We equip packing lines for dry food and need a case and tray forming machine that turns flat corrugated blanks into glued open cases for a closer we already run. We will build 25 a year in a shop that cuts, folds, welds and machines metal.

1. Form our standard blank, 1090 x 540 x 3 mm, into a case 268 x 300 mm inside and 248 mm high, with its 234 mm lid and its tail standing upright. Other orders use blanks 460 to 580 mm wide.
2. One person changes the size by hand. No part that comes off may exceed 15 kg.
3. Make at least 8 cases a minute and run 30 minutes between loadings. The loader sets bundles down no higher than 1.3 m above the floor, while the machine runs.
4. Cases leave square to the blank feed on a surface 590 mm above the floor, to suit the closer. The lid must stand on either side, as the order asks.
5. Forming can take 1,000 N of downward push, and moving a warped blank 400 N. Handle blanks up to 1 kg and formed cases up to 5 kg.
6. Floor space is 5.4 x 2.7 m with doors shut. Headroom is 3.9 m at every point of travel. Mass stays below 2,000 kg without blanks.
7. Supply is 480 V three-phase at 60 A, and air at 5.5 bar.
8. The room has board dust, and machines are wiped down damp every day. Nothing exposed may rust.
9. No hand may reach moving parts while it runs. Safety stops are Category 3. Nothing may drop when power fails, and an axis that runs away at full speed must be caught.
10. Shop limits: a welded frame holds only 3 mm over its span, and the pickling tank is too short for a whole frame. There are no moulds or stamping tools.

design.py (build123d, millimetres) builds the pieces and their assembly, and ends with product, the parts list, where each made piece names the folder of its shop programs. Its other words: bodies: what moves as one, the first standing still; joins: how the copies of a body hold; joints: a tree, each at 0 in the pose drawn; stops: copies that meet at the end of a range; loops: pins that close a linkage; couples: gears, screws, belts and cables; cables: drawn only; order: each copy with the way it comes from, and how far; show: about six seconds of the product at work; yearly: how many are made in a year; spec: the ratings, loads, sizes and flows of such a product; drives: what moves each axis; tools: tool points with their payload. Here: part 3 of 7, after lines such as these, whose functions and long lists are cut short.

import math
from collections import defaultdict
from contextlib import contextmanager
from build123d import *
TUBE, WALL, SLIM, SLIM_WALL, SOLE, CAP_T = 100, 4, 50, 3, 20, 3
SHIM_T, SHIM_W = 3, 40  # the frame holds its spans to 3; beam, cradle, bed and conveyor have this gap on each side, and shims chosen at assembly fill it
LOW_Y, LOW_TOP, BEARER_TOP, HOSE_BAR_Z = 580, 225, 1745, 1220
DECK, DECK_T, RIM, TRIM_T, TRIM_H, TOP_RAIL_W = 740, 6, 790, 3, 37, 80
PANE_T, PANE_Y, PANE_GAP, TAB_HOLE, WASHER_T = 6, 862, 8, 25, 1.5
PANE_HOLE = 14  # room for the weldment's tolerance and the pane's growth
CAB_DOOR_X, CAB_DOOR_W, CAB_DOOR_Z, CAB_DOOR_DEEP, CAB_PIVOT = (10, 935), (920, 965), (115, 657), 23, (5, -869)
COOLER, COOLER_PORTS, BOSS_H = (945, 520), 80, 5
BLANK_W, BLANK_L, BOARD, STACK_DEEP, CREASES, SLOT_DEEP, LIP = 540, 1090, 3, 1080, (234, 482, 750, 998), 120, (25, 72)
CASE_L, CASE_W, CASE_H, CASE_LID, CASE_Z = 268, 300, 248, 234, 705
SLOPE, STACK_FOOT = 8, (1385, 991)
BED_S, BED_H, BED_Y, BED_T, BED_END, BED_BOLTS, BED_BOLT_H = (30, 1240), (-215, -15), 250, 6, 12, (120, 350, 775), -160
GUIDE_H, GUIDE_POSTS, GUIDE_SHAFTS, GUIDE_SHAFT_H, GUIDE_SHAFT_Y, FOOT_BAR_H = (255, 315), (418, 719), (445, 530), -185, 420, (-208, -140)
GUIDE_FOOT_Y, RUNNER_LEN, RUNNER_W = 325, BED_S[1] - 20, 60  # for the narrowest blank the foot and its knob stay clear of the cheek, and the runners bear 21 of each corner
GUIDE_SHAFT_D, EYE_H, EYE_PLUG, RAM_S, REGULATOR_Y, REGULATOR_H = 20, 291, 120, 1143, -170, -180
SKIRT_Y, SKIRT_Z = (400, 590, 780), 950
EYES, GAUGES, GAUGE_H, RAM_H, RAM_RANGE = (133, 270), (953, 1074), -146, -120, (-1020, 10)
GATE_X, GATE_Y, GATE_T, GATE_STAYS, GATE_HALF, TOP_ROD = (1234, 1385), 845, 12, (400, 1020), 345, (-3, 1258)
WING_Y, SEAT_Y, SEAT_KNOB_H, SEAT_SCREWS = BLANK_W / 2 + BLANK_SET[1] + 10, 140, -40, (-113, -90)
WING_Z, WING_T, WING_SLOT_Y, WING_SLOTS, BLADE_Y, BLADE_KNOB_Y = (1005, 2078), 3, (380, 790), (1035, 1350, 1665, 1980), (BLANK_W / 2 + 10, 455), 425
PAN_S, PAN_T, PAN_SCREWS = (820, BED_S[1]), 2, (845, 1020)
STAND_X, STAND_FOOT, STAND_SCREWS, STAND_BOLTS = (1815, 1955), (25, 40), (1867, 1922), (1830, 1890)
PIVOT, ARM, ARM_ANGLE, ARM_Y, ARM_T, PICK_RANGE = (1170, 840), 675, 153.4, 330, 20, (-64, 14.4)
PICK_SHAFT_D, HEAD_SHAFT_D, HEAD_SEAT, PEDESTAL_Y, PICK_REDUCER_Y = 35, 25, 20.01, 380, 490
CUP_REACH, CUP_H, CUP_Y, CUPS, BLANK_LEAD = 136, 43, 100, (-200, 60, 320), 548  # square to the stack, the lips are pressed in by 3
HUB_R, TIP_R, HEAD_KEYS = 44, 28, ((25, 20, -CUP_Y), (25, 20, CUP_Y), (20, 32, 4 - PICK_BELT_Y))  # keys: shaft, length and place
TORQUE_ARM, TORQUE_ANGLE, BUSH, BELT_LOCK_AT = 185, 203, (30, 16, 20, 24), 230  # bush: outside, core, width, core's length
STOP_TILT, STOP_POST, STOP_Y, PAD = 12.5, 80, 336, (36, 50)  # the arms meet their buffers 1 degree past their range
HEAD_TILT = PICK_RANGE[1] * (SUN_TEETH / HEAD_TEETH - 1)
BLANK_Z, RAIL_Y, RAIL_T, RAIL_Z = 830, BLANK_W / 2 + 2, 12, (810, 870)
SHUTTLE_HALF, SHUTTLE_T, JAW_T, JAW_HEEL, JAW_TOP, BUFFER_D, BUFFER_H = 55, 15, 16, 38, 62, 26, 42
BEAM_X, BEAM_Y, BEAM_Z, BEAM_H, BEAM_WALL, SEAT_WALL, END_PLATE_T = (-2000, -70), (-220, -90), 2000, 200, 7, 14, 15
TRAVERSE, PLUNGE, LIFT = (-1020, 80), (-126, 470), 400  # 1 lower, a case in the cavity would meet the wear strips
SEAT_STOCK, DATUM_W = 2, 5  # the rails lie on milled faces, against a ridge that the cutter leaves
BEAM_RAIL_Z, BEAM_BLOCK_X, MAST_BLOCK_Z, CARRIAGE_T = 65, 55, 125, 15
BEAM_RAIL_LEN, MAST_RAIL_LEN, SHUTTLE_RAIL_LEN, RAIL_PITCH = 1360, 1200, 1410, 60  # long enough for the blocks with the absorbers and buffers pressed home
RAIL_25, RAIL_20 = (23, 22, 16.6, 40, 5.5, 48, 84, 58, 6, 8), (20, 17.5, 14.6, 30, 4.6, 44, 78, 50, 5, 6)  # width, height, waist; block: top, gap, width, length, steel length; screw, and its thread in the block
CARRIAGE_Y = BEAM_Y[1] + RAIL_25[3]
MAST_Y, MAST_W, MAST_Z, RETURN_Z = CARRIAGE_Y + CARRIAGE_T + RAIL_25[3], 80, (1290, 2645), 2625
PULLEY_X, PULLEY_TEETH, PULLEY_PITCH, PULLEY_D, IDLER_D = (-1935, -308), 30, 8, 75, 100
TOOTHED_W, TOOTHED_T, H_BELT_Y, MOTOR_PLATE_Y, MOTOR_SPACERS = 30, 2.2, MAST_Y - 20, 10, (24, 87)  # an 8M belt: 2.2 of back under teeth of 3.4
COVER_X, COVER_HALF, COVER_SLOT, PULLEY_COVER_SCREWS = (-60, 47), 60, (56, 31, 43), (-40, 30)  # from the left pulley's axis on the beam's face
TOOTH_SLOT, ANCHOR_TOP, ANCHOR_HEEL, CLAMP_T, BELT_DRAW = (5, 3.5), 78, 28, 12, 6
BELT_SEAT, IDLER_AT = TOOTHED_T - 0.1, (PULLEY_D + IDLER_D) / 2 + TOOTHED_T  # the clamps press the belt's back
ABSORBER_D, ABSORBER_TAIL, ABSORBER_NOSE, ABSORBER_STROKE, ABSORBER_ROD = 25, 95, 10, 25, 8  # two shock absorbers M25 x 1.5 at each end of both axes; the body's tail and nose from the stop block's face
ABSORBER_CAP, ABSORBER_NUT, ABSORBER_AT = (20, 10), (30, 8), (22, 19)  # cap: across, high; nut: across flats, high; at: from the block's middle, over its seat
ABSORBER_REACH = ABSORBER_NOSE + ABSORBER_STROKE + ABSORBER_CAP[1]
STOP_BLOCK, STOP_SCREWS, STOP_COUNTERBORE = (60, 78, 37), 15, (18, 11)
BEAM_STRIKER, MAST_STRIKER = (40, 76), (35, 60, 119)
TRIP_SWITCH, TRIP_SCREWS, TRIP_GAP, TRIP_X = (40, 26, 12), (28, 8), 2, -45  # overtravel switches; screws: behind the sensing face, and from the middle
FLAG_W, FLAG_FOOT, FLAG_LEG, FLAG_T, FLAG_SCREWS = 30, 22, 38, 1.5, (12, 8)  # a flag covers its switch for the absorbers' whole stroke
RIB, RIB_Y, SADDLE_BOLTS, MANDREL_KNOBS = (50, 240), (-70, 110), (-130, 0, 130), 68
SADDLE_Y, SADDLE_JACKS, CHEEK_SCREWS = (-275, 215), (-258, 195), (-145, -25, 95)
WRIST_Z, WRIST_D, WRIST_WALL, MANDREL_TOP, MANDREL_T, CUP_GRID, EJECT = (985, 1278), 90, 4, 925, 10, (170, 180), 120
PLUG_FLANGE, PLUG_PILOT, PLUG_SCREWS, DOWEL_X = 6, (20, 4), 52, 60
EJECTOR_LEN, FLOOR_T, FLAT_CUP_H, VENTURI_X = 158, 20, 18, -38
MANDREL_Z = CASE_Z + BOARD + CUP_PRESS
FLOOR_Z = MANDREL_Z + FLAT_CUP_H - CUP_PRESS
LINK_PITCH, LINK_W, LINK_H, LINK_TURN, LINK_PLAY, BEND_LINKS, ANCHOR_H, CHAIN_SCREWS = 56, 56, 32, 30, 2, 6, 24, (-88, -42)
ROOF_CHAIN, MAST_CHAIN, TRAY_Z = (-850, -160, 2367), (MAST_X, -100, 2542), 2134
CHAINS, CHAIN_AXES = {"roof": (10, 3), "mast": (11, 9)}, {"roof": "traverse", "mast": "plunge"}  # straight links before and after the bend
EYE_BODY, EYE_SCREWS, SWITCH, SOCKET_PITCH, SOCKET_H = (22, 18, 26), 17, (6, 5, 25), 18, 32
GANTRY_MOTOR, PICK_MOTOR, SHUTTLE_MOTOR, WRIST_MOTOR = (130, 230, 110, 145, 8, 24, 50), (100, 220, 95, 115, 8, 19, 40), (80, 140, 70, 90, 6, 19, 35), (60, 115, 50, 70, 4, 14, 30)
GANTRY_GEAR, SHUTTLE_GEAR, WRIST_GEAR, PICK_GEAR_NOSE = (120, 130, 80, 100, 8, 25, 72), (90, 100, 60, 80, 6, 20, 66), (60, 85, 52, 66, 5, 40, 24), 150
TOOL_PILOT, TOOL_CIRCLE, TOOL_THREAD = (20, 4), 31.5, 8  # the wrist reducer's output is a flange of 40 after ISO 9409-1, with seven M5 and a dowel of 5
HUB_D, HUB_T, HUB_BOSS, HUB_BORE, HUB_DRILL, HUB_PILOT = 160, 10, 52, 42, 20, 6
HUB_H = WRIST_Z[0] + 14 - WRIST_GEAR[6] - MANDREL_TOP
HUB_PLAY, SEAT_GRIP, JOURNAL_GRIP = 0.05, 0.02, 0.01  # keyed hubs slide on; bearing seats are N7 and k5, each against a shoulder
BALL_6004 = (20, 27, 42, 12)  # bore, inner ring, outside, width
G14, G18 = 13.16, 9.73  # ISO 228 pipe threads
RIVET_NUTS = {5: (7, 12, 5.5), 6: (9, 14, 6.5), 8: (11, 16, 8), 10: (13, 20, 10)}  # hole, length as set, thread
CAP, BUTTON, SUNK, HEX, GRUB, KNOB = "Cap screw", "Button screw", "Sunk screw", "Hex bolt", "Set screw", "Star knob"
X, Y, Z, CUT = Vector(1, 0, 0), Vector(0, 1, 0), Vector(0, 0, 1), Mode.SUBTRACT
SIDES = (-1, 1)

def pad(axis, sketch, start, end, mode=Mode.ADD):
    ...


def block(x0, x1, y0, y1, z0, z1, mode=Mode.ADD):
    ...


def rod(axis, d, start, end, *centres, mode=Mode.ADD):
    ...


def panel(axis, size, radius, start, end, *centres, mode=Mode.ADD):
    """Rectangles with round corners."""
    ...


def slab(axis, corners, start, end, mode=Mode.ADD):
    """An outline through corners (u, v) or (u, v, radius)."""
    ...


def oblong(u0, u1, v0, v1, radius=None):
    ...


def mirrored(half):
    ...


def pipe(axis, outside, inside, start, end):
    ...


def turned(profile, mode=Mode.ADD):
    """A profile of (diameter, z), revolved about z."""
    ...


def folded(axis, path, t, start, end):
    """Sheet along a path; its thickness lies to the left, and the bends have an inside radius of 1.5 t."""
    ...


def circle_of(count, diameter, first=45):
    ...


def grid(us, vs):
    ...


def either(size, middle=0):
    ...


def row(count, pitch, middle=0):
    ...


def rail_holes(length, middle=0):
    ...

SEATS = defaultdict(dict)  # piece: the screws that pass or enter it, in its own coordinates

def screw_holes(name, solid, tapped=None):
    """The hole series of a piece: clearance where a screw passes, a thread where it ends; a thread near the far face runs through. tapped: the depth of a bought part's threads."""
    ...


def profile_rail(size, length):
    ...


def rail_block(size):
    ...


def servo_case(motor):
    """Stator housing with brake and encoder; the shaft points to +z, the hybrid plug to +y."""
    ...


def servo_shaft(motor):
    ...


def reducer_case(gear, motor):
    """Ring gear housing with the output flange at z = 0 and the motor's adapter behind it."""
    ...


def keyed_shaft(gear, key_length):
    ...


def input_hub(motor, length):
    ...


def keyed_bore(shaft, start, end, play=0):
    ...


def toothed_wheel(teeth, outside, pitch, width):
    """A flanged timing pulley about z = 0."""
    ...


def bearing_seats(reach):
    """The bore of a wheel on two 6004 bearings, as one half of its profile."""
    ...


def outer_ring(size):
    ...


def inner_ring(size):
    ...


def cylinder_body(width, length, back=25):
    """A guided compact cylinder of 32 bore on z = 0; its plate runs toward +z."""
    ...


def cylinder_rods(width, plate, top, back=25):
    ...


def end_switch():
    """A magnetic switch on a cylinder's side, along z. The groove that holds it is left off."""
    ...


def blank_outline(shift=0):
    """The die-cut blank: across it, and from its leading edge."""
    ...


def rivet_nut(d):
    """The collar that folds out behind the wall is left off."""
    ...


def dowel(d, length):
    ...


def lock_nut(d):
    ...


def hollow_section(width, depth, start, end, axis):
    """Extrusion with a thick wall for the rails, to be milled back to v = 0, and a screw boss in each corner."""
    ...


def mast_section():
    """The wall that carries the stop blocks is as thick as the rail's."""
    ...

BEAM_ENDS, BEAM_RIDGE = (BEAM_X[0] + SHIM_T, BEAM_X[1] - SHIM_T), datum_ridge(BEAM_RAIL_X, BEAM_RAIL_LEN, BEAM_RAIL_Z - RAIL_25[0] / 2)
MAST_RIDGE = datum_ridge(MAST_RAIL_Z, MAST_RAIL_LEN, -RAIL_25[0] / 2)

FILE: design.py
def make_shuttle_motor_shaft():
    with BuildPart() as piece:
        servo_shaft(SHUTTLE_MOTOR)
    return piece.part


# ---- Magazine and gate


def make_bed_cheek():
    with BuildPart() as piece:
        slab("Y", [(1458, DECK), (1950, DECK), (1950, 805, 10), (2100, 868, 60), (2209, 886, 4), (2195, 988, 4), (1458, 884, 4)], -4, 4)
        rod("Y", GUIDE_SHAFT_D + 8, -4, 4, *[(p.X, p.Z) for p in on_slope((s, 0, GUIDE_SHAFT_H) for s in GUIDE_SHAFTS)], mode=CUT)
        screw_holes("Bed cheek", piece.part)
    return piece.part


def make_bed_side():
    with BuildPart() as piece:
        slab("Y", oblong(BED_S[0] - 4, BED_S[1] + 4, *BED_H, 4), -BED_T / 2, BED_T / 2)
        rod("Y", GUIDE_SHAFT_D + 0.4, -BED_T, BED_T, *grid(GUIDE_SHAFTS, [GUIDE_SHAFT_H]), mode=CUT)
        screw_holes("Bed side", piece.part)
    return piece.part


def make_bed_front():
    with BuildPart() as piece:
        slab("X", oblong(BED_T - BED_Y, BED_Y - BED_T, BED_H[0], -75), 0, BED_END)
        screw_holes("Bed front", piece.part)
    return piece.part


def make_bed_back():
    with BuildPart() as piece:
        slab("X", oblong(BED_T - BED_Y, BED_Y - BED_T, *BED_H), 0, BED_END)
        rod("X", 31, 0, BED_END, (REGULATOR_Y, REGULATOR_H), mode=CUT)
        screw_holes("Bed back", piece.part)
    return piece.part


def make_bed_pan():
    with BuildPart() as piece:
        slab("Z", oblong(*PAN_S, -BED_Y, BED_Y, 4), BED_H[0] - PAN_T, BED_H[0])  # closes the bed from below where it overhangs the base
        screw_holes("Bed pan", piece.part)
    return piece.part


def make_bed_runner():
    with BuildPart() as piece:
        block(*either(RUNNER_LEN / 2), *either(RUNNER_W / 2), -40, 0)
        screw_holes("Bed runner", piece.part)
    return piece.part


def make_ram_barrel():
    with BuildPart() as piece:
        s0, s1 = BED_S[0] + BED_END, BED_S[1] - BED_END
        panel("X", (50, 46), 4, s0, s1)
        for start in (s0, s1 - 25):
            panel("X", (66, 66), 4, start, start + 25)
        screw_holes("Ram barrel", piece.part)
    return piece.part


def make_ram_carriage():
    with BuildPart() as piece:
        block(-50, 50, -42, 42, -10, 50)
        block(-50, 50, -25.1, 25.1, -10, 23.1, CUT)
        screw_holes("Ram carriage", piece.part)
    return piece.part


def make_backing_plate():
    with BuildPart() as piece:
        slab("X", mirrored([(150, RAM_H + 56), (150, 4, 3), (220, 4, 5), (220, 168, 15)]), 0, 6)
    return piece.part


def make_backing_base():
    with BuildPart() as piece:
        slab("Z", oblong(0, 105, -150, 150, 5), 0, 6)  # it stays 33 from the bed's back
        screw_holes("Backing base", piece.part)
    return piece.part


def make_backing_gusset():
    with BuildPart() as piece:
        slab("Y", [(0, 0), (80, 0), (80, 80, 10), (12, 226, 6), (0, 226)], -2, 2)
    return piece.part


def make_guide_shaft():
    with BuildPart() as piece:
        rod("Y", GUIDE_SHAFT_D, -GUIDE_SHAFT_Y, GUIDE_SHAFT_Y)
        screw_holes("Guide shaft", piece.part)
    return piece.part


def make_shaft_stand():
    with BuildPart() as piece:
        slab("Y", [(STAND_X[0], DECK), (STAND_X[1], DECK), (STAND_X[1], 905, 6), (STAND_X[0], 890, 6)], -6, 6)
        screw_holes("Shaft stand", piece.part)
    return piece.part


def make_stand_foot():
    with BuildPart() as piece:
        block(*STAND_X, *either(STAND_FOOT[0] / 2), DECK, DECK + STAND_FOOT[1])  # behind the stand
        screw_holes("Stand foot", piece.part)
    return piece.part


def make_guide_foot():
    with BuildPart() as piece:
        block(GUIDE_POSTS[0] - 20, GUIDE_POSTS[1] + 20, -10, 10, *FOOT_BAR_H)
        screw_holes("Guide foot", piece.part)
    return piece.part


def make_guide_post():
    with BuildPart() as piece:
        block(-8, 8, -8, 8, FOOT_BAR_H[1], GUIDE_H[1] - 3)
        screw_holes("Guide post", piece.part)
    return piece.part


def make_guide_spacer():
    with BuildPart() as piece:
        block(-8, 8, *either((GUIDE_FOOT_Y - 8 - RAIL_Y - 6) / 2), GUIDE_H[0] + 5, GUIDE_H[1] - 5)
        screw_holes("Guide spacer", piece.part)
    return piece.part


def make_side_guide():
    with BuildPart() as piece:
        slab("Y", oblong(5, STACK_DEEP - 10, *GUIDE_H, 5), -3, 3)
        rod("Y", 14, -3, 3, *grid(EYES, [EYE_H]), mode=CUT)
        screw_holes("Side guide", piece.part)
    return piece.part


def make_photo_eye():
    with BuildPart() as piece:
        panel("Y", (46, 46), 6, -7, 0)
        panel("Y", (24, 44), 5, -26, -7)
        rod("Z", 14, -EYE_PLUG, -22, (0, -15))
        screw_holes("Photo-eye", piece.part)
    return piece.part


def make_gauge():
    with BuildPart() as piece:
        turned([(0, -12), (G18, -12), (G18, 0), (46, 0), (46, 14), (41, 14), (41, 12), (0, 12)])
        block(-1, 1, -3, 17, 12, 13)  # pointer
    return piece.part


def make_regulator():
    with BuildPart() as piece:
        panel("Z", (70, 44), 5, -40 - BED_END, -BED_END)
        turned([(0, -BED_END), (30, -BED_END), (30, 8), (24, 8), (24, 14), (30.6, 16), (30.6, 35), (0, 35)])
        screw_holes("Regulator", piece.part)
    return piece.part


def make_gate_foot():
    with BuildPart() as piece:
        slab("Y", [(GATE_X[0], RIM), (1460, RIM), (1460, 896, 5), (1385, 896, 5), (1365, 920, 5), (GATE_X[0], 920, 3)], -5, 5)
        rod("Y", 24, -5, 5, (1418, 849), mode=CUT)
        screw_holes("Gate foot", piece.part)
    return piece.part


def make_gate_upright():
    with BuildPart() as piece:
        x0, x1 = GATE_X
        slab("Y", [(x0, RIM + 2), (x1, RIM + 2), (x1, 2082, 5), (1230, 2194, 5), (1230, 2258, 19), (1188, 2258, 19), (1188, 2136, 10), (x0, 2100, 10)], -GATE_T / 2, GATE_T / 2)
        screw_holes("Gate upright", piece.part)
    return piece.part


def make_gate_wing():
    with BuildPart() as piece:
        low, top = WING_Z
        slab("X", [(GATE_Y, 925, 4), (GATE_Y, top, 4), (WING_Y, top, 4), (WING_Y, low, 4), (GATE_HALF + 6, low, 4), (GATE_HALF + 6, 925, 4)], -WING_T / 2, WING_T / 2)
        panel("X", (WING_SLOT_Y[1] - WING_SLOT_Y[0], 9), 4.4, -WING_T, WING_T, *grid([sum(WING_SLOT_Y) / 2], WING_SLOTS), mode=CUT)
        screw_holes("Gate wing", piece.part)
    return piece.part


def make_wing_blade():
    with BuildPart() as piece:
        slab("X", oblong(*BLADE_Y, *WING_Z, 4), -WING_T / 2, WING_T / 2)  # slides along the wing's slots, and closes the gap to the stack
        screw_holes("Wing blade", piece.part)
    return piece.part


def make_blade_bar():
    with BuildPart() as piece:
        block(-5, 5, -12.5, 12.5, WING_SLOTS[1] - 15, WING_SLOTS[2] + 15)  # the nut of both knobs, behind the wing
        screw_holes("Blade bar", piece.part)
    return piece.part


def make_gate_skirt():
    with BuildPart() as piece:
        low, high = DECK + 20, SKIRT_Z + 25  # keeps a hand from reaching under the wing
        slab("X", [(280, low, 8), (815, low, 8), (815, high, 8), (355, high, 8), (355, 915, 8), (280, 915, 8)], -PANE_T / 2, PANE_T / 2)
        screw_holes("Gate skirt", piece.part)
    return piece.part


def make_gate_stay():
    with BuildPart() as piece:
        block(0, 30, 0, GATE_Y - GATE_T - WING_Y - 4, -25, 25)
        screw_holes("Gate stay", piece.part)
    return piece.part


def make_gate_seat():
    with BuildPart() as piece:
        block(0, BED_S[0], -15, 15, -125, -20)  # ties the gate's sill to the bed, against the ram
        screw_holes("Gate seat", piece.part)
    return piece.part


def make_gate_frame():
    with BuildPart() as piece:
        inside = BLANK_W / 2 + 4
        slab("X", mirrored([(GATE_HALF, -65, 10), (GATE_HALF, 1050, 10), (inside, 1050, 5), (inside, 620, 6), (inside - 14, 610, 4), (inside - 14, 570, 4), (inside, 560, 6), (inside, -5, 6), (170, -5, 6), (160, 10, 4), (120, 10, 4), (110, -5, 6)]), -GATE_T, 0)  # retaining tabs
        screw_holes("Gate frame", piece.part)
    return piece.part


def make_top_rod():
    with BuildPart() as piece:
        rod("Y", 25, GATE_T - GATE_Y, GATE_Y - GATE_T)
        screw_holes("Top rod", piece.part)
    return piece.part


def make_hold_down_sleeve():
    with BuildPart() as piece:
        pipe("Y", 40, 26, -220, 200)
        screw_holes("Hold-down sleeve", piece.part)
    return piece.part


def make_hold_down_comb():
    with BuildPart() as piece:
        slab("X", [(200, -20), (-220, -20), (-220, -32, 5), (-400, -32, 12), (-400, -95, 12), (-20, -110, 10), (-20, BLANK_L - TOP_ROD[1] - 12, 8), (130, BLANK_L - TOP_ROD[1] - 12, 8), (200, -90, 10)], -3, 3)
        panel("X", (50, 42), 5, -3, 3, *[(y, -64) for y in row(4, 85, -160)], mode=CUT)
    return piece.part

def make_blank_stack():
    with BuildPart() as piece:
        slab("X", blank_outline(), 0, STACK_DEEP)
    return piece.part


def make_blank():
    with BuildPart() as piece:
        slab("Z", [(v, u) for u, v in blank_outline(-BLANK_LEAD)], -BOARD, 0)
    return piece.part


def make_case():
    with BuildPart() as piece:
        l, w = CASE_L / 2, CASE_W / 2
        block(-l - BOARD, l + BOARD, -w - BOARD, w + BOARD, 0, CASE_H)
        block(-l, l, -w, w, BOARD, CASE_H, CUT)
        slab("Y", mirrored([(18, SLOT_DEEP), (38, CASE_H)]), -w - BOARD, w + BOARD, CUT)
        half, top = BLANK_W / 2, CASE_H + CASE_LID  # the lid and the tail stand up with their flaps flat, for the closer that follows
        neck = [(w, CASE_H), (w, CASE_H + 4), (half, CASE_H + 4)]
        slab("X", mirrored(neck + [(half, top - LIP[1]), (half - LIP[0], top - LIP[1]), (half - LIP[0], top)]), -l - BOARD, -l)
        slab("X", mirrored(neck + [(half, CASE_H + BLANK_L - CREASES[-1])]), l, l + BOARD)
    return piece.part


# ---- Gantry


def make_saddle_plate():
    with BuildPart() as piece:
        slab("Z", oblong(-75, 75, *SADDLE_Y, 8), 0, END_PLATE_T)
        screw_holes("Saddle plate", piece.part)
    return piece.part


def make_saddle_cheek():
    with BuildPart() as piece:
        slab("X", oblong(-170, 170, -95, 0), -6, 6)
        panel("X", (11, 44), 5.4, -6, 6, *grid(SADDLE_BOLTS, [-52]), mode=CUT)
        screw_holes("Saddle cheek", piece.part)
    return piece.part


def make_beam_end_plate():
    with BuildPart() as piece:
        slab("X", [(BEAM_Y[0] - 5, BEARER_TOP + END_PLATE_T), (150, BEARER_TOP + END_PLATE_T), (150, 2110, 10), (BEAM_Y[0] - 5, 2110, 10)], -END_PLATE_T / 2, END_PLATE_T / 2)
        screw_holes("Beam end plate", piece.part)
    return piece.part


def make_beam_rib():
    with BuildPart() as piece:
        slab("Y", [(0, 0), (RIB[0], 0), (RIB[0], 6), (5, RIB[1]), (0, RIB[1])], -5, 5)
    return piece.part


def make_rib_cover():
    with BuildPart() as piece:
        block(0, 3, -100, 100, 6, RIB[1] - 10)
    return piece.part


def make_beam_shim():
    with BuildPart() as piece:
        slab("X", oblong(*BEAM_Y, *either(BEAM_H / 2), 3), -SHIM_T / 2, SHIM_T / 2)  # chosen at assembly to fill the gap that the frame leaves
        screw_holes("Beam shim", piece.part)
    return piece.part


def make_beam():
    with BuildPart() as piece:
        hollow_section(BEAM_H, BEAM_Y[1] - BEAM_Y[0], *BEAM_ENDS, "X")
        block(*BEAM_ENDS, 0, SEAT_STOCK, *either(BEAM_H / 2), CUT)
        block(*BEAM_RIDGE[:2], 0, SEAT_STOCK, *BEAM_RIDGE[2:])
        screw_holes("Beam", piece.part)
    return piece.part


def make_beam_rail():
    with BuildPart() as piece:
        profile_rail(RAIL_25, BEAM_RAIL_LEN)
    return piece.part


def make_beam_block():
    with BuildPart() as piece:
        rail_block(RAIL_25)
        screw_holes("Beam block", piece.part, RAIL_25[9])
    return piece.part


def make_carriage():
    with BuildPart() as piece:
        slab("Y", mirrored([(60, -180, 10), (110, -110, 10), (110, 110, 10), (35, 190, 20), (35, MAST_CHAIN[2] - BEAM_Z - 20, 8), (10, MAST_CHAIN[2] - BEAM_Z - 20, 3), (10, 245, 9)]), 0, CARRIAGE_T)  # the slot passes the return pulley's screw
        screw_holes("Carriage", piece.part)
    return piece.part


def make_beam_striker():
    with BuildPart() as piece:
        panel("Y", BEAM_STRIKER, 0, -STOP_BLOCK[2], 0)
        screw_holes("Beam striker", piece.part)
    return piece.part


def make_mast_striker():
    with BuildPart() as piece:
        panel("Y", MAST_STRIKER[:2], 0, 0, MAST_STRIKER[2])
        screw_holes("Mast striker", piece.part)
    return piece.part


def make_stop_block():
    with BuildPart() as piece:
        block(0, STOP_BLOCK[0], *either(STOP_BLOCK[1] / 2), 0, STOP_BLOCK[2])
        rod("Z", STOP_COUNTERBORE[0], STOP_BLOCK[2] - STOP_COUNTERBORE[1], STOP_BLOCK[2], *grid(either(STOP_SCREWS, STOP_BLOCK[0] / 2), [0]), mode=CUT)
        screw_holes("Stop block", piece.part)
    return piece.part


def make_axis_buffer():
    with BuildPart() as piece:
        d, high = PAD
        turned([(0, -16), (7, -16), (8, -15), (8, 0), (d, 0), (d, high - 4), (d - 6, high), (0, high)])
    return piece.part


def make_shock_absorber():
    with BuildPart() as piece:
        d, tail, nose, tip, (cap, cap_high), (flats, nut_high) = ABSORBER_D, -ABSORBER_TAIL, ABSORBER_NOSE, ABSORBER_REACH, ABSORBER_CAP, ABSORBER_NUT
        turned([(0, tail), (d - 2, tail), (d, tail + 1), (d, nose), (0, nose)])  # threaded all along; its nose is the end stop
        slab("Z", circle_of(6, flats / math.cos(math.radians(30)), 30), 0, nut_high)  # the lock nut and the extended rod are drawn as one with it
        rod("Z", ABSORBER_ROD, nose, tip - cap_high)
        turned([(0, tip - cap_high), (cap, tip - cap_high), (cap, tip - 1), (cap - 2, tip), (0, tip)])
    return piece.part


def make_overtravel_switch():
    with BuildPart() as piece:
        length, width, high = TRIP_SWITCH  # it senses along -x
        panel("Z", (length, width), 1, 0, high, (length / 2, 0))
        screw_holes("Overtravel switch", piece.part)
    return piece.part


def make_overtravel_flag():
    with BuildPart() as piece:
        folded("Y", [(0, FLAG_LEG), (0, 0), (FLAG_FOOT, 0)], FLAG_T, *either(FLAG_W / 2))
        screw_holes("Overtravel flag", piece.part)
    return piece.part


def make_idler():
    with BuildPart() as piece:
        half = bearing_seats(17) + [(IDLER_D + 5, 17), (IDLER_D + 6, 16.5), (IDLER_D + 6, 16), (IDLER_D, 15.5)]  # the least for the back of a steel-cord 8M belt
        turned(half + [(d, -z) for d, z in reversed(half)])
    return piece.part


def make_return_pulley():
    with BuildPart() as piece:
        toothed_wheel(PULLEY_TEETH, PULLEY_D, PULLEY_PITCH, TOOTHED_W + 2)
        half = [(0, 17.5), *bearing_seats(17.5)[::-1]]
        turned(half + [(d, -z) for d, z in reversed(half)], CUT)
    return piece.part


def make_idler_sleeve():
    with BuildPart() as piece:
        bore, foot = BALL_6004[:2]
        turned([(10.5, 0), (foot, 0), (foot, 3), (bore + JOURNAL_GRIP, 3), (bore + JOURNAL_GRIP, 36.4), (bore - 1, 36.9), (10.5, 36.9)])
    return piece.part


def make_idler_spacer():
    with BuildPart() as piece:
        pipe("Z", 25, BALL_6004[0] + 0.5, 0, 34 - 2 * BALL_6004[3])
    return piece.part


def make_washer_m8():
    with BuildPart() as piece:
        pipe("Z", 20, 8.4, 0, 2)
    return piece.part


def make_washer_m10():
    with BuildPart() as piece:
        pipe("Z", 25, 10.5, 0, 2)
    return piece.part


def make_idler_bearing_outer():
    with BuildPart() as piece:
        outer_ring(BALL_6004)
    return piece.part


def make_idler_bearing_inner():
    with BuildPart() as piece:
        inner_ring(BALL_6004)
    return piece.part


def make_motor_plate():
    with BuildPart() as piece:
        slab("Y", oblong(-62, 70, -100, 100, 10), 0, 15)
        rod("Y", GANTRY_GEAR[2] + 0.05, 0, 15, mode=CUT)
        panel("Y", (2 * BELT_DRAW + 9, 9), 4.4, 0, 15, *grid(either(MOTOR_SPACERS[0]), either(MOTOR_SPACERS[1])), mode=CUT)  # the belt is tensioned along these
        screw_holes("Motor plate", piece.part)
    return piece.part


def make_motor_spacer():
    with BuildPart() as piece:
        pipe("Y", 25, 9, BEAM_Y[1], MOTOR_PLATE_Y)
    return piece.part


def make_gantry_pulley():
    with BuildPart() as piece:
        toothed_wheel(PULLEY_TEETH, PULLEY_D, PULLEY_PITCH, TOOTHED_W + 2)
        rod("Z", 48, 17.5, 31)
        keyed_bore(GANTRY_GEAR[5], -17.5, 31)
        screw_holes("Gantry pulley", piece.part)
    return piece.part


def make_pulley_cover():
    with BuildPart() as piece:
        (x0, x1), half, deep = COVER_X, COVER_HALF, MOTOR_PLATE_Y - BEAM_Y[1] - 2  # with the end plate and the motor plate it shuts in the pulley behind the end guard
        folded("X", [(deep, half), (0, half), (0, -half), (deep, -half)], 2, x0, x1 - 6)
        folded("Z", [(x0, 0), (x1, 0), (x1, deep)], 2, 6 - half, half - 6)
        root, inner, outer = COVER_SLOT
        for side in SIDES:  # each strand passes with 3 of room, too little for a finger
            block(x1 - 2, x1, root, deep, side * inner, side * outer, CUT)
        screw_holes("Pulley cover", piece.part)
    return piece.part


def make_gantry_reducer_case():
    with BuildPart() as piece:
        reducer_case(GANTRY_GEAR, GANTRY_MOTOR)
        screw_holes("Gantry reducer case", piece.part)
    return piece.part


def make_gantry_reducer_output():
    with BuildPart() as piece:
        keyed_shaft(GANTRY_GEAR, 44)
    return piece.part


def make_gantry_reducer_input():
    with BuildPart() as piece:
        input_hub(GANTRY_MOTOR, GANTRY_GEAR[1] - 25.3)
        screw_holes("Gantry reducer input", piece.part)
    return piece.part


def make_gantry_motor_case():
    with BuildPart() as piece:
        servo_case(GANTRY_MOTOR)
        screw_holes("Gantry motor case", piece.part)
    return piece.part


def make_gantry_motor_shaft():
    with BuildPart() as piece:
        servo_shaft(GANTRY_MOTOR)
    return piece.part


def make_mast():
    with BuildPart() as piece:
        mast_section()
        block(*either(MAST_W / 2), -SEAT_STOCK, 0, *MAST_Z, CUT)
        block(*MAST_RIDGE[2:], -SEAT_STOCK, 0, *MAST_RIDGE[:2])
        screw_holes("Mast", piece.part)
    return piece.part


def make_mast_rail():
    with BuildPart() as piece:
        profile_rail(RAIL_25, MAST_RAIL_LEN)
    return piece.part


def make_mast_block():
    with BuildPart() as piece:
        rail_block(RAIL_25)
        screw_holes("Mast block", piece.part, RAIL_25[9])
    return piece.part


def make_mast_hood():
    with BuildPart() as piece:
        r, t = MAST_W / 2, 2
        for radius, mode in ((r + t, Mode.ADD), (r, CUT)):
            slab("Y", [(-radius, -60), (radius, -60), (radius, 0), (-radius, 0)], 0, MAST_W, mode)
            with BuildSketch(Plane.XZ) as arch:
                Circle(radius)
                Rectangle(2 * radius, radius, align=(Align.CENTER, Align.MIN), mode=Mode.INTERSECT)
            pad("Y", arch.sketch, 0, MAST_W, mode)
        screw_holes("Mast hood", piece.part)
    return piece.part


def make_belt_anchor():
    with BuildPart() as piece:
        block(-PULLEY_D / 2, PULLEY_D / 2, -38, 0, 0, ANCHOR_TOP)
        block(-25, 25, -38, 0, 38, ANCHOR_TOP, CUT)
        panel("Y", (2 * TOOTH_SLOT[1], TOOTH_SLOT[0]), 0, -38, 0, *grid(either(PULLEY_D / 2), row(6, PULLEY_PITCH, 52)), mode=CUT)  # takes six teeth of each end
        screw_holes("Belt anchor", piece.part)
    return piece.part


def make_belt_clamp():
    with BuildPart() as piece:
        slab("Y", [(0, 0), (CLAMP_T, 0), (CLAMP_T, ANCHOR_TOP), (BELT_SEAT, ANCHOR_TOP), (BELT_SEAT, ANCHOR_HEEL), (0, ANCHOR_HEEL)], -38, 0)  # the screws pass through its heel
        screw_holes("Belt clamp", piece.part)
    return piece.part


def make_mast_foot():
    with BuildPart() as piece:
        slab("Z", [(-47, -47, 40), (47, -47, 40), (47, MAST_Y + MAST_W, 5), (-47, MAST_Y + MAST_W, 5)], 0, MAST_Z[0] - WRIST_Z[1])
        rod("Z", PLUG_PILOT[0] + 0.05, 0, MAST_Z[0] - WRIST_Z[1], mode=CUT)
        screw_holes("Mast foot", piece.part)
    return piece.part


def make_wrist_plug():
    with BuildPart() as piece:
        bore = WRIST_D - 2 * WRIST_WALL - 0.1
        pilot, high = PLUG_PILOT
        turned([(0, -20), (bore - 2, -20), (bore, -19), (bore, -PLUG_FLANGE), (WRIST_D, -PLUG_FLANGE), (WRIST_D, 0), (pilot, 0), (pilot, high - 0.5), (pilot - 1, high), (0, high)])
        screw_holes("Wrist plug", piece.part)
    return piece.part


def make_wrist_sleeve():
    with BuildPart() as piece:
        pipe("Z", WRIST_D, WRIST_D - 2 * WRIST_WALL, 0, WRIST_Z[1] - WRIST_Z[0] - PLUG_FLANGE)
        panel("Y", (52, 160), 8, -WRIST_D, 0, (0, 185), mode=CUT)
        screw_holes("Wrist sleeve", piece.part)
    return piece.part


def make_wrist_nose():
    with BuildPart() as piece:
        bore, pilot, relief = WRIST_D - 2 * WRIST_WALL - 0.1, WRIST_GEAR[2] + 0.05, WRIST_GEAR[2] + 2
        turned([(pilot, -4), (relief, -4), (relief, -6), (WRIST_D - 6, -6), (WRIST_D, -3), (WRIST_D, 0), (bore, 0), (bore, 13), (bore - 2, 14), (pilot, 14)])
        screw_holes("Wrist nose", piece.part)
    return piece.part


def make_wrist_reducer_case():
    with BuildPart() as piece:
        reducer_case(WRIST_GEAR, WRIST_MOTOR)
        pipe("Z", WRIST_GEAR[2], WRIST_GEAR[5] + 0.2, 4, WRIST_GEAR[6] - 2)  # holds the output's bearings
        screw_holes("Wrist reducer case", piece.part)
    return piece.part


def make_wrist_reducer_output():
    with BuildPart() as piece:
        flange, face = WRIST_GEAR[5:]
        rod("Z", flange, -25, face)
        rod("Z", TOOL_PILOT[0], face - TOOL_PILOT[1], face, mode=CUT)
        screw_holes("Wrist reducer output", piece.part, TOOL_THREAD)
    return piece.part


def make_wrist_reducer_input():
    with BuildPart() as piece:
        input_hub(WRIST_MOTOR, WRIST_GEAR[1] - 25.3)
        screw_holes("Wrist reducer input", piece.part)
    return piece.part


def make_wrist_motor_case():
    with BuildPart() as piece:
        servo_case(WRIST_MOTOR)
        screw_holes("Wrist motor case", piece.part)
    return piece.part


def make_wrist_motor_shaft():
    with BuildPart() as piece:
        servo_shaft(WRIST_MOTOR)
    return piece.part


def make_mandrel_hub():
    with BuildPart() as piece:
        pilot, top = TOOL_PILOT[0] - HUB_PLAY, HUB_H + TOOL_PILOT[1] - 1
        turned([(0, HUB_H - HUB_T + 0.18 * HUB_DRILL), (HUB_DRILL, HUB_H - HUB_T), (HUB_BORE, HUB_H - HUB_T), (HUB_BORE, -HUB_PILOT), (HUB_BOSS - 1, -HUB_PILOT), (HUB_BOSS, 0.5 - HUB_PILOT), (HUB_BOSS, 0), (HUB_D - 1, 0), (HUB_D, 0.5), (HUB_D, HUB_T),
                (HUB_BOSS, HUB_T), (HUB_BOSS, HUB_H - 1), (HUB_BOSS - 2, HUB_H), (pilot, HUB_H), (pilot, top - 0.5), (pilot - 1, top), (0, top)])
        screw_holes("Mandrel hub", piece.part)
    return piece.part


def make_hub_dowel():
    with BuildPart() as piece:
        dowel(5, 14)
    return piece.part


def make_mandrel_dowel():
    with BuildPart() as piece:
        dowel(8, 20)
    return piece.part


def make_mandrel_top():
    with BuildPart() as piece:
        panel("Z", (CASE_L - 2 - 2 * MANDREL_T, CASE_W - 2 - 2 * MANDREL_T), 0, -MANDREL_T, 0)
        rod("Z", HUB_BOSS + HUB_PLAY, -MANDREL_T, 0, mode=CUT)
        rod("Z", 56, -MANDREL_T, 0, *grid(either(80), either(95)), mode=CUT)
        screw_holes("Mandrel top", piece.part)
    return piece.part


def make_mandrel_floor():
    with BuildPart() as piece:
        panel("Z", (CASE_L - 4 - 2 * MANDREL_T, CASE_W - 4 - 2 * MANDREL_T), 4, 0, FLOOR_T)  # carries the cups; the ejector pushes it out
        panel("Z", (60, 100), 12, 0, FLOOR_T, *grid(either(80), [0]), mode=CUT)
        panel("Z", (110, 50), 12, 0, FLOOR_T, *grid([0], either(96)), mode=CUT)
        screw_holes("Mandrel floor", piece.part)
    return piece.part


def make_mandrel_cup():
    with BuildPart() as piece:
        turned([(6, -9), (G14, -9), (G14, 0), (19, 0), (19, 6), (24, 9), (50, FLAT_CUP_H), (46, FLAT_CUP_H), (20, 12), (6, 12)])
    return piece.part


def make_venturi():
    with BuildPart() as piece:
        panel("Z", (18, 100), 3, 0, 4)
        panel("Z", (18, 70), 3, 4, 40)
        panel("Z", (16, 30), 2, 40, 52, (0, -15))  # vacuum switch
        screw_holes("Venturi", piece.part)
    return piece.part


def make_ejector_cylinder():
    with BuildPart() as piece:
        cylinder_body(110, EJECTOR_LEN, 4)
        screw_holes("Ejector cylinder", piece.part)
    return piece.part


def make_ejector_piston():
    with BuildPart() as piece:
        cylinder_rods(110, 110, MANDREL_TOP - MANDREL_T - FLOOR_Z - FLOOR_T, 4)
        screw_holes("Ejector piston", piece.part)
    return piece.part


def make_ejector_end_switch():
    with BuildPart() as piece:
        end_switch()
    return piece.part


def make_mandrel_side():
    with BuildPart() as piece:
        slab("Y", oblong(1 - CASE_L / 2, CASE_L / 2 - 1, 0, MANDREL_TOP + MANDREL_T - MANDREL_Z, 3), -MANDREL_T / 2, MANDREL_T / 2)
        panel("Y", (170, 90), 15, -MANDREL_T, MANDREL_T, (0, 135), mode=CUT)
        screw_holes("Mandrel side", piece.part)
    return piece.part


def make_mandrel_end():
    with BuildPart() as piece:
        slab("X", oblong(*either(CASE_W / 2 - 1 - MANDREL_T), 0, MANDREL_TOP + MANDREL_T - MANDREL_Z), -MANDREL_T / 2, MANDREL_T / 2)
        panel("X", (200, 100), 15, -MANDREL_T, MANDREL_T, (0, 135), mode=CUT)
        screw_holes("Mandrel end", piece.part)
    return piece.part


def make_chain_tray():
    with BuildPart() as piece:
        folded("X", [(-58, 0), (-34, 0), (-34, TRAY_Z - BEAM_Z - BEAM_H / 2 - 2), (34, TRAY_Z - BEAM_Z - BEAM_H / 2 - 2), (34, 0), (58, 0)], 2, -1960, -1150)
        screw_holes("Chain tray", piece.part)
    return piece.part


def make_chain_arm():
    with BuildPart() as piece:
        slab("Z", [(35, 0), (-35, 0), (-35, -60, 15), (-135, -60, 10), (-135, -145, 10), (35, -145, 20)], -12, 0)
        screw_holes("Chain arm", piece.part)
    return piece.part


def make_chain_block():
    with BuildPart() as piece:
        block(-35, 35, MAST_CHAIN[1] + LINK_H / 2 - CARRIAGE_Y, 0, 0, 70)
        screw_holes("Chain block", piece.part)
    return piece.part


def make_chain_end():
    with BuildPart() as piece:
        block(-100, -30, -LINK_W / 2, LINK_W / 2, -LINK_H / 2, 4 - LINK_H / 2)
        for side in SIDES:
            block(-100, 0, side * 24, side * LINK_W / 2, -LINK_H / 2, LINK_H / 2)
            rod("Y", LINK_H, *either(2, side * 26))
        block(-100, -20, -24, 24, LINK_H / 2 - 2, LINK_H / 2)  # cover, with slots for the cable ties
        panel("Z", (22, 4), 1.9, LINK_H / 2 - 2, LINK_H / 2, *grid([-65], row(4, 11)), mode=CUT)
        rod("Z", 12, LINK_H / 2 - 2, LINK_H / 2, *grid(CHAIN_SCREWS, [0]), mode=CUT)
        rod("Y", 10.2, -LINK_W / 2, LINK_W / 2, mode=CUT)
        screw_holes("Chain end", piece.part)
    return piece.part


def make_chain_link():
    with BuildPart() as piece:
        for side in SIDES:
            rod("Y", LINK_H, *either(2, side * 21.8))
            block(0, LINK_PITCH - 22, side * 19.8, side * 23.8, -LINK_H / 2, LINK_H / 2)
            rod("Y", 10, *either(3, side * 25))
            rod("Y", LINK_H, *either(2, side * 26), (LINK_PITCH, 0))
            block(22, LINK_PITCH, side * 24, side * LINK_W / 2, -LINK_H / 2, LINK_H / 2)
            block(22, LINK_PITCH - 22, side * 22, side * 26, -LINK_H / 2, LINK_H / 2)
            block(16, LINK_PITCH - 18, -23.8, 23.8, side * (LINK_H / 2 - 3), side * LINK_H / 2)  # cross bars
        rod("Y", 10.2, -LINK_W / 2, LINK_W / 2, (LINK_PITCH, 0), mode=CUT)
    return piece.part


def make_chain_anchor():
    with BuildPart() as piece:
        block(24, 90, -23.8, 23.8, -ANCHOR_H, 4 - LINK_H / 2)
        for side in SIDES:
            rod("Y", LINK_H, *either(2, side * 21.8))
            block(0, 90, side * 19.8, side * 23.8, -LINK_H / 2, LINK_H / 2)
            rod("Y", 10, *either(3, side * 25))
        screw_holes("Chain anchor", piece.part)
    return piece.part


# ---- Nuts


def make_lock_nut_m4():
    with BuildPart() as piece:
        lock_nut(4)
    return piece.part


def make_lock_nut_m6():
    with BuildPart() as piece:
        lock_nut(6)
    return piece.part


def make_lock_nut_m8():
    with BuildPart() as piece:
        lock_nut(8)
    return piece.part


def make_lock_nut_m10():
    with BuildPart() as piece:
        lock_nut(10)
    return piece.part


def make_rivet_nut_m5():
    with BuildPart() as piece:
        rivet_nut(5)
    return piece.part


def make_rivet_nut_m6():
    with BuildPart() as piece:
        rivet_nut(6)
    return piece.part


def make_rivet_nut_m8():
    with BuildPart() as piece:
        rivet_nut(8)
    return piece.part


def make_rivet_nut_m10():
    with BuildPart() as piece:
        rivet_nut(10)
    return piece.part


# ---- Where each copy sits, what fastens it, and in which order

PLACES, PLACE, BODY, JOINS, STEPS, FASTENERS = defaultdict(list), {}, {}, [], [[]], {}
STEP_OF = {}  # copy: the list of steps that puts it, and its own step
MAGAZINE = Pos(STACK_FOOT[0], 0, STACK_FOOT[1]) * Rot(0, -SLOPE, 0)
ALONG, SQUARE = Plane(MAGAZINE).x_dir, Plane(MAGAZINE).z_dir
ARM_WAY = Vector(math.cos(math.radians(ARM_ANGLE)), 0, math.sin(math.radians(ARM_ANGLE)))
HUB = Vector(PIVOT[0], 0, PIVOT[1])
TIP = HUB + ARM_WAY * ARM
HEAD = Pos(TIP) * Rot(0, -HEAD_TILT, 0)
TORQUE_WAY = Vector(math.cos(math.radians(TORQUE_ANGLE)), 0, math.sin(math.radians(TORQUE_ANGLE)))
TORQUE_PIN = HUB + TORQUE_WAY * TORQUE_ARM + Y * (PICK_REDUCER_Y - (BUSH[2] + BUSH[3]) / 2)
STOP_REACH = ((HUB_R + PAD[1] + STOP_POST) * math.cos(math.radians(STOP_TILT)) + DECK - PIVOT[1]) / math.sin(math.radians(STOP_TILT))
TURNED = Rot(0, 0, 180)


def facing(origin, z, x):
    return Plane(Vector(origin), x_dir=x, z_dir=z).location


def on(place, points):
    return [Plane(place).from_local_coords(tuple(p)) for p in points]


def on_slope(points):
    return on(MAGAZINE, points)


def lay(piece, place, body):
    PLACES[piece].append(place)
    copy = f"{piece}-{len(PLACES[piece])}"
    PLACE[copy], BODY[copy] = place, body
    return copy


def step(copies, come, travel):
    """come: a side, a list of moves from the place outward, or a word for what is laid in place."""
    way = {"in_place": come} if isinstance(come, str) else {"path": [[round(v, 3) for v in move] for move in come]} if isinstance(come, list) else {"from": [round(v, 5) for v in come], "travel": travel}
    STEPS[-1].append({"put": list(copies), **way})
    STEP_OF.update({copy: (STEPS[-1], STEPS[-1][-1]) for copy in copies})


def fit(piece, place, come=Z, body="frame", travel=60, **joins):
    """One copy, put from the side that come points to; joins: weld, press or glue, with the copies."""
    copy = lay(piece, place, body)
    step([copy], come, travel)
    JOINS.extend([copy, other, kind] for kind, others in joins.items() for other in others)
    return copy


def unit(place, come, *parts, travel=60):
    """The parts of a bought unit: (piece, body) or (piece, body, its place in the unit)."""
    copies = [lay(piece, place * shift[0] if shift else place, body) for piece, body, *shift in parts]
    step(copies, come, travel)
    return copies


@contextmanager
def aside(name, come, travel=100):
    """What is fitted inside is built on the bench, and comes as one."""
    STEPS.append([])
    yield
    steps = STEPS.pop()
    STEPS[-1].append({"group": name, "steps": steps})
    step(["@" + name], come, travel)


def mark(copy, seat, way, d, length, kind):
    own = Plane(PLACE[copy])
    seat, way = own.to_local_coords(seat), own.to_local_coords(seat + way) - own.to_local_coords(seat)
    SEATS[copy.rpartition("-")[0]][tuple(round(v, 2) for v in (*seat, *way))] = (seat, way, d, length, kind)


def screws(kind, d, length, seats, way, through, into=None, nut_at=None, piece=None, turn=None, travel=0, body=None, spare=0, nut_from=None, path=None):
    """Screws whose heads bear at seats and whose shanks point along way, through some copies into a thread or a nut. piece: a bought part with a stud; spare: thread left for setting."""
    name, body, seats = piece or f"{kind} M{d}x{length}", body or BODY[into or through[0]], [Vector(s) for s in seats]
    if not piece:
        FASTENERS[name] = (kind, d, length)
    for seat in seats:
        for k, copy in enumerate(through):
            mark(copy, seat, way, d, length, "sunk" if kind == SUNK and k == 0 else "clear")
        if into:
            mark(into, seat, way, d, length + spare + 2 * (kind in (GRUB, KNOB)), "tap")
    copies = [lay(name, Plane(seat, x_dir=turn, z_dir=-way).location, body) for seat in seats]
    step(copies, path or -way, travel or length + 5)
    if nut_at:
        step([lay(f"Lock nut M{d}", Plane(seat + way * nut_at, z_dir=way).location, body) for seat in seats], nut_from or way, length)
    return copies


def screws_on(place, kind, d, length, points, level, way, through, into=None, **more):
    """The same for points (x, y) at height level in a place's own coordinates; way is +1 or -1 along its z."""
    return screws(kind, d, length, on(place, [(u, v, level) for u, v in points]), Plane(place).z_dir * way, through, into, **more)


def riveted(kind, d, stack, seats, way, through, into, length=None):
    """Screws through stack mm of copies into blind rivet nuts, where the wall is too thin for a thread."""
    faces, (steps, own) = [Vector(seat) + way * stack for seat in seats], STEP_OF[into]
    nuts = [lay(f"Rivet nut M{d}", Plane(face, z_dir=-way).location, BODY[into]) for face in faces]
    for face in faces:
        mark(into, face, way, d, RIVET_NUTS[d][1], "rivet")
    step(nuts, -way, 25)
    steps.insert(steps.index(own) + 1, STEPS[-1].pop())
    JOINS.extend([nut, into, "crimp"] for nut in nuts)  # a pulling tool upsets them in their holes
    screws(kind, d, length or next(size for size in (16, 20, 25, 30, 35, 40, 100) if size >= stack + RIVET_NUTS[d][1]), seats, way, through, body=BODY[into])


def washers(d, faces, out, travel=20):
    """Plain washers on faces; gives the seats of their screws."""
    step([lay(f"Washer M{d}", Plane(Vector(face), z_dir=out).location, "frame") for face in faces], out, travel)
    return [Vector(face) + out * 2 for face in faces]


def pane_washers(pane, faces, out):
    """Shouldered washers in a pane's wide holes; gives the seats of their screws."""
    for face in faces:
        mark(pane, Vector(face), -out, PANE_HOLE, PANE_T, "plain")
    step([lay("Pane washer", Plane(Vector(face), z_dir=out).location, BODY[pane]) for face in faces], out, 20)
    return [Vector(face) + out * WASHER_T for face in faces]


def tie_mounts(plate, t, faces, out):
    """Mounts for cable ties, screwed on from behind a plate of t."""
    length = 20 if t > 10 else 12
    for face in faces:
        screws(BUTTON, 5, length, [Vector(face) - out * t], out, [plate], fit("Tie mount", Plane(Vector(face), z_dir=out).location, out), spare=t + 8 - length)


def earth_stud(face, out, toward, sheet):
    """A welded stud of its own with a ring terminal and a lock nut; gives the end of the terminal's barrel."""
    place = facing(Vector(face) + out * BOSS_H, out, toward)
    fit("Earth stud", place * Rot(180, 0, 0), out, BODY[sheet], 20, weld=[sheet])
    fit("Earth lug", place, out, BODY[sheet], 20)
    fit("Lock nut M6", place * Pos(0, 0, 1), out, BODY[sheet], 20)
    return on(place, [(26, 0, 4)])[0]


def eye(place, plate):
    """A photo-eye that looks along a place's z; gives the end of its plug, and a point before it."""
    screws_on(place, CAP, 4, 12, grid(either(EYE_SCREWS), [0]), 4, -1, [fit("Process eye", place, Plane(place).z_dir, travel=30)], plate)
    return on(place, [(0, EYE_BODY[1] / 2 + reach, EYE_BODY[2] / 2) for reach in (12, 45)])


def sensor_box(piece, place, ports, plate):
    """Gives the mouth of each socket, and a point over it."""
    screws_on(place, CAP, 4, 12, grid(either((ports + 1) * SOCKET_PITCH / 2 + 9), [0]), 4, -1, [fit(piece, place, Plane(place).z_dir, BODY[plate])], plate)
    return [on(place, [(u, 0, SOCKET_H + reach) for reach in (0, 40)]) for u in row(ports + 1, SOCKET_PITCH)]


def end_switches(name, body, length):
    """The two switches of a cylinder, as parts of its unit, beside its flow controls."""
    return [(f"{name} end switch", body, Pos(u, 24, z)) for u, z in ((-30, 20), (-40, length - 20))]


def grub(place, z, radius, length, into, d=6):
    """A set screw along a place's x whose tip bears at radius."""
    screws(GRUB, d, length, on(place, [(radius + length, 0, z)]), -Plane(place).x_dir, [], into)


def glaze(piece, place, out, tabs):
    """A pane on its tabs: (copy, point on its face) each."""
    seats, copies = pane_washers(fit(piece, place, out), [p + out * PANE_T for _, p in tabs], out), []
    for (tab, _), seat in zip(tabs, seats):
        copies += screws(BUTTON, 6, 16, [seat], -out, [], tab)
        STEPS[-1].pop()
    step(copies, out, 20)


def tabs(tube, roots, reach, out):
    copies = [lay("Guard tab", facing(root, out, reach), "frame") for root in roots]
    step(copies, reach, 30)
    JOINS.extend([copy, tube, "weld"] for copy in copies)
    return [(copy, Vector(root) + reach * TAB_HOLE) for copy, root in zip(copies, roots)]


def motor_on(name, place, motor, case, hub, body, rotor, key_from):
    """A servo on its reducer's adapter; a set screw locks its shaft in the input hub."""
    parts = unit(place, -Plane(place).z_dir, (f"{name} motor case", body), (f"{name} motor shaft", rotor))
    screws_on(place, CAP, motor[4], 20 if motor[4] < 8 else 25, circle_of(4, motor[3]), -10, 1, parts[:1], case)
    grub(facing(place.position, Plane(place).z_dir, key_from), 18, motor[5] / 2, 8, hub)
    return parts


def geared_servo(name, place, gear, motor, plate, plate_t, body, output, rotor):
    """Planetary reducer and servo behind a plate."""
    back = Pos(0, 0, -gear[1])
    parts = unit(place, -Plane(place).z_dir, (f"{name} reducer case", body), (f"{name} reducer output", output), (f"{name} reducer input", rotor, back), travel=90)
    screws_on(place, SUNK, gear[4], 30, circle_of(4, gear[3]), plate_t, -1, [plate], parts[0])
    return parts + motor_on(name, place * back, motor, parts[0], parts[2], body, rotor, Plane(place).x_dir)

def guide(name, size, length, place, bed, body, moving, blocks):
    """A profile rail with its blocks. It is screwed down at every hole; the blocks are run aside for the screws that lie under them."""
    parts = unit(place, Plane(place).z_dir, (f"{name} rail", body), *[(f"{name} block", moving, Pos(x, 0, 0)) for x in blocks])
    covered = [x for x in rail_holes(length) if any(abs(x - b) <= size[6] / 2 + 7 for b in blocks)]
    for holes in ([x for x in rail_holes(length) if x not in covered], covered):
        screws_on(place, CAP, size[8], 25 if size[8] == 6 else 20, grid(holes, [0]), size[1] - 9, -1, [], bed)
    STEPS[-1][-1]["aside"] = {copy: list(Plane(place).x_dir * (max(blocks) - min(blocks) + 2 * size[6]) * -1) for copy in parts[1:]}
    return parts[1:]


def buffers(place, stations, bed):
    copies = [unit(place * Pos(x, 0, 0), Plane(place).z_dir, ("End buffer", BODY[bed]), ("Buffer core", BODY[bed]))[0] for x in stations]
    screws_on(place, CAP, 8, 55, [(x, 0) for x in stations], BUFFER_H, -1, [], bed)
    return copies


def end_stop(name, tip, out, away, bed):
    """Two shock absorbers, set to the same reach and locked in a block on the bench; tip: how far they reach, on the face of bed."""
    place = facing(Vector(tip) + away * ABSORBER_REACH, out, away)
    with aside(name, out):
        stop = fit("Stop block", place, out, BODY[bed])
        absorbers = screws(None, ABSORBER_D, ABSORBER_TAIL, on(place, [(0, v, ABSORBER_AT[1]) for v in either(ABSORBER_AT[0])]), away, [], stop, piece="Shock absorber", turn=out)
    screws_on(place, CAP, 10, 55, grid(either(STOP_SCREWS, STOP_BLOCK[0] / 2), [0]), STOP_BLOCK[2] - STOP_COUNTERBORE[1], -1, [stop], bed)
    return absorbers[0]


def trip_switch(place, bed):
    """An overtravel switch that senses against a place's x; gives the end of its lead, and a point before it."""
    length, _, high = TRIP_SWITCH
    screws_on(place, CAP, 4, 20, grid(TRIP_SCREWS[:1], either(TRIP_SCREWS[1])), high, -1, [fit("Overtravel switch", place, Plane(place).z_dir, BODY[bed], 30)], bed)
    return on(place, [(length + reach, 0, high / 2) for reach in (0, 18)])


def trip_flag(corner, out, inward, bed):
    """A flag whose leg stands flush with a corner of bed."""
    place = facing(corner, out, inward)
    screws_on(place, BUTTON, 4, 10, grid(FLAG_SCREWS[:1], either(FLAG_SCREWS[1])), FLAG_T, -1, [fit("Overtravel flag", place, out, BODY[bed])], bed)


def roller(piece, name, place, plate):
    """An idler on two 6004 bearings, a spacer and a sleeve, screwed to a plate."""
    out, body, wide = Plane(place).z_dir, BODY[plate], BALL_6004[3]
    with aside(name, out):
        wheel = fit(piece, place * Pos(0, 0, 20), out, name)
        rings = [unit(place * Pos(0, 0, 3), -out, ("Idler bearing outer", name), ("Idler bearing inner", body))]
        fit("Idler spacer", place * Pos(0, 0, 3 + wide), out, body)
        rings += [unit(place * Pos(0, 0, 37 - wide), out, ("Idler bearing outer", name), ("Idler bearing inner", body))]
        fit("Idler sleeve", place, -out, body, press=[inner for _, inner in rings])
        JOINS.extend([outer, wheel, "press"] for outer, _ in rings)
    fit("Washer M10", place * Pos(0, 0, 37), out, body)
    screws_on(place, CAP, 10, 55, [(0, 0)], 39, -1, [], plate)
    hinge(name, body, on(place, [(0, 0, 20)])[0], out)
    return wheel


def oval_bearing(name, size, place, plate, body, d, length):
    housing, ring = unit(place, Plane(place).z_dir, (f"{name} bearing housing", "frame"), (f"{name} bearing ring", body), travel=160)
    screws_on(place, HEX, d, length, grid(either(size[2] / 2), [0]), size[3], -1, [housing], plate)
    grub(place * Rot(0, 0, -90), size[5] - 4.5, size[6] / 2, 6, ring)


JOINTS = []


def hinge(name, parent, at, axis, span=None, **more):
    JOINTS.append({"name": name, "type": "hinge", "on": parent, "moves": name, "at": list(at), "axis": list(axis), **({"range": list(span)} if span else {}), **more})


def slide(name, parent, at, axis, span, **more):
    JOINTS.append({"name": name, "type": "slide", "on": parent, "moves": name, "at": list(at), "axis": list(axis), "range": list(span), **more})


def link_turn(chain, k, travel):
    """The angle at the pin before link k: the bend rolls along the chain at half the axis' speed."""
    first = CHAINS[chain][0] + travel / (2 * LINK_PITCH)
    return LINK_TURN * max(0, min(k + 1, first + BEND_LINKS) - max(k, first))


CHAIN_PINS, LINK_BODIES, LOOPS = {}, defaultdict(list), []
LIFTED = {"plunge": LIFT, **{f"mast chain {k}": turn for k in range(sum(CHAINS["mast"]) + BEND_LINKS - 1) if (turn := round(link_turn("mast", k, LIFT) - link_turn("mast", k, 0), 2))}}


def chain(name, place, bracket, bed, face, out, thin=False):
    """An energy chain, link by link, from its end piece on the carriage to its anchor on the face of bed."""
    body = "traverse"
    end_piece = fit("Chain end", place, Plane(place).z_dir, body)
    screws_on(place, BUTTON, 5, 12, grid(CHAIN_SCREWS, [0]), 4 - LINK_H / 2, -1, [end_piece], bracket)
    for k in range(sum(CHAINS[name]) + BEND_LINKS - 1):
        turn = link_turn(name, k, 0)
        place = place * Rot(0, turn, 0)
        hinge(f"{name} chain {k}", body, place.position, Plane(place).y_dir, (-turn - LINK_PLAY, LINK_TURN - turn + LINK_PLAY), limp=True)
        body = f"{name} chain {k}"
        CHAIN_PINS[body] = (name, k)
        fit("Chain link", place, "threaded", body)  # the chain is bought with its links snapped together, and is laid in as one
        LINK_BODIES[name].append((body, place))
        place = place * Pos(LINK_PITCH, 0, 0)
    end = facing(place.position + out * (face + ANCHOR_H - place.position.dot(out)), out, Plane(place).x_dir)
    fixing = (on(end, [(u, 0, 4 - LINK_H / 2) for u in (40, 75)]), -out, [fit("Chain anchor", end, "threaded", BODY[bed])], bed)
    riveted(BUTTON, 5, ANCHOR_H + 4 - LINK_H / 2, *fixing, 30) if thin else screws(BUTTON, 5, 20, *fixing)
    LOOPS.append({"between": [body, BODY[bed]], "at": list(place.position), "axis": list(Plane(place).y_dir)})


# Every screw on a moving body, every set screw and each foot's stem goes in with medium thread locker, but none in polycarbonate; it is not drawn

LOW_Z, SLIM_LOW = LOW_TOP - TUBE / 2, LOW_TOP - SLIM / 2
CAB_DOORS = [(k, name, Vector(CAB_DOOR_X[k] + CAB_PIVOT[0], CAB_PIVOT[1], 0)) for k, name in ((1, "right door"), (0, "left door"))]
DOOR_STOPS, DOOR_EARTH, leaves = {}, {}, defaultdict(list)
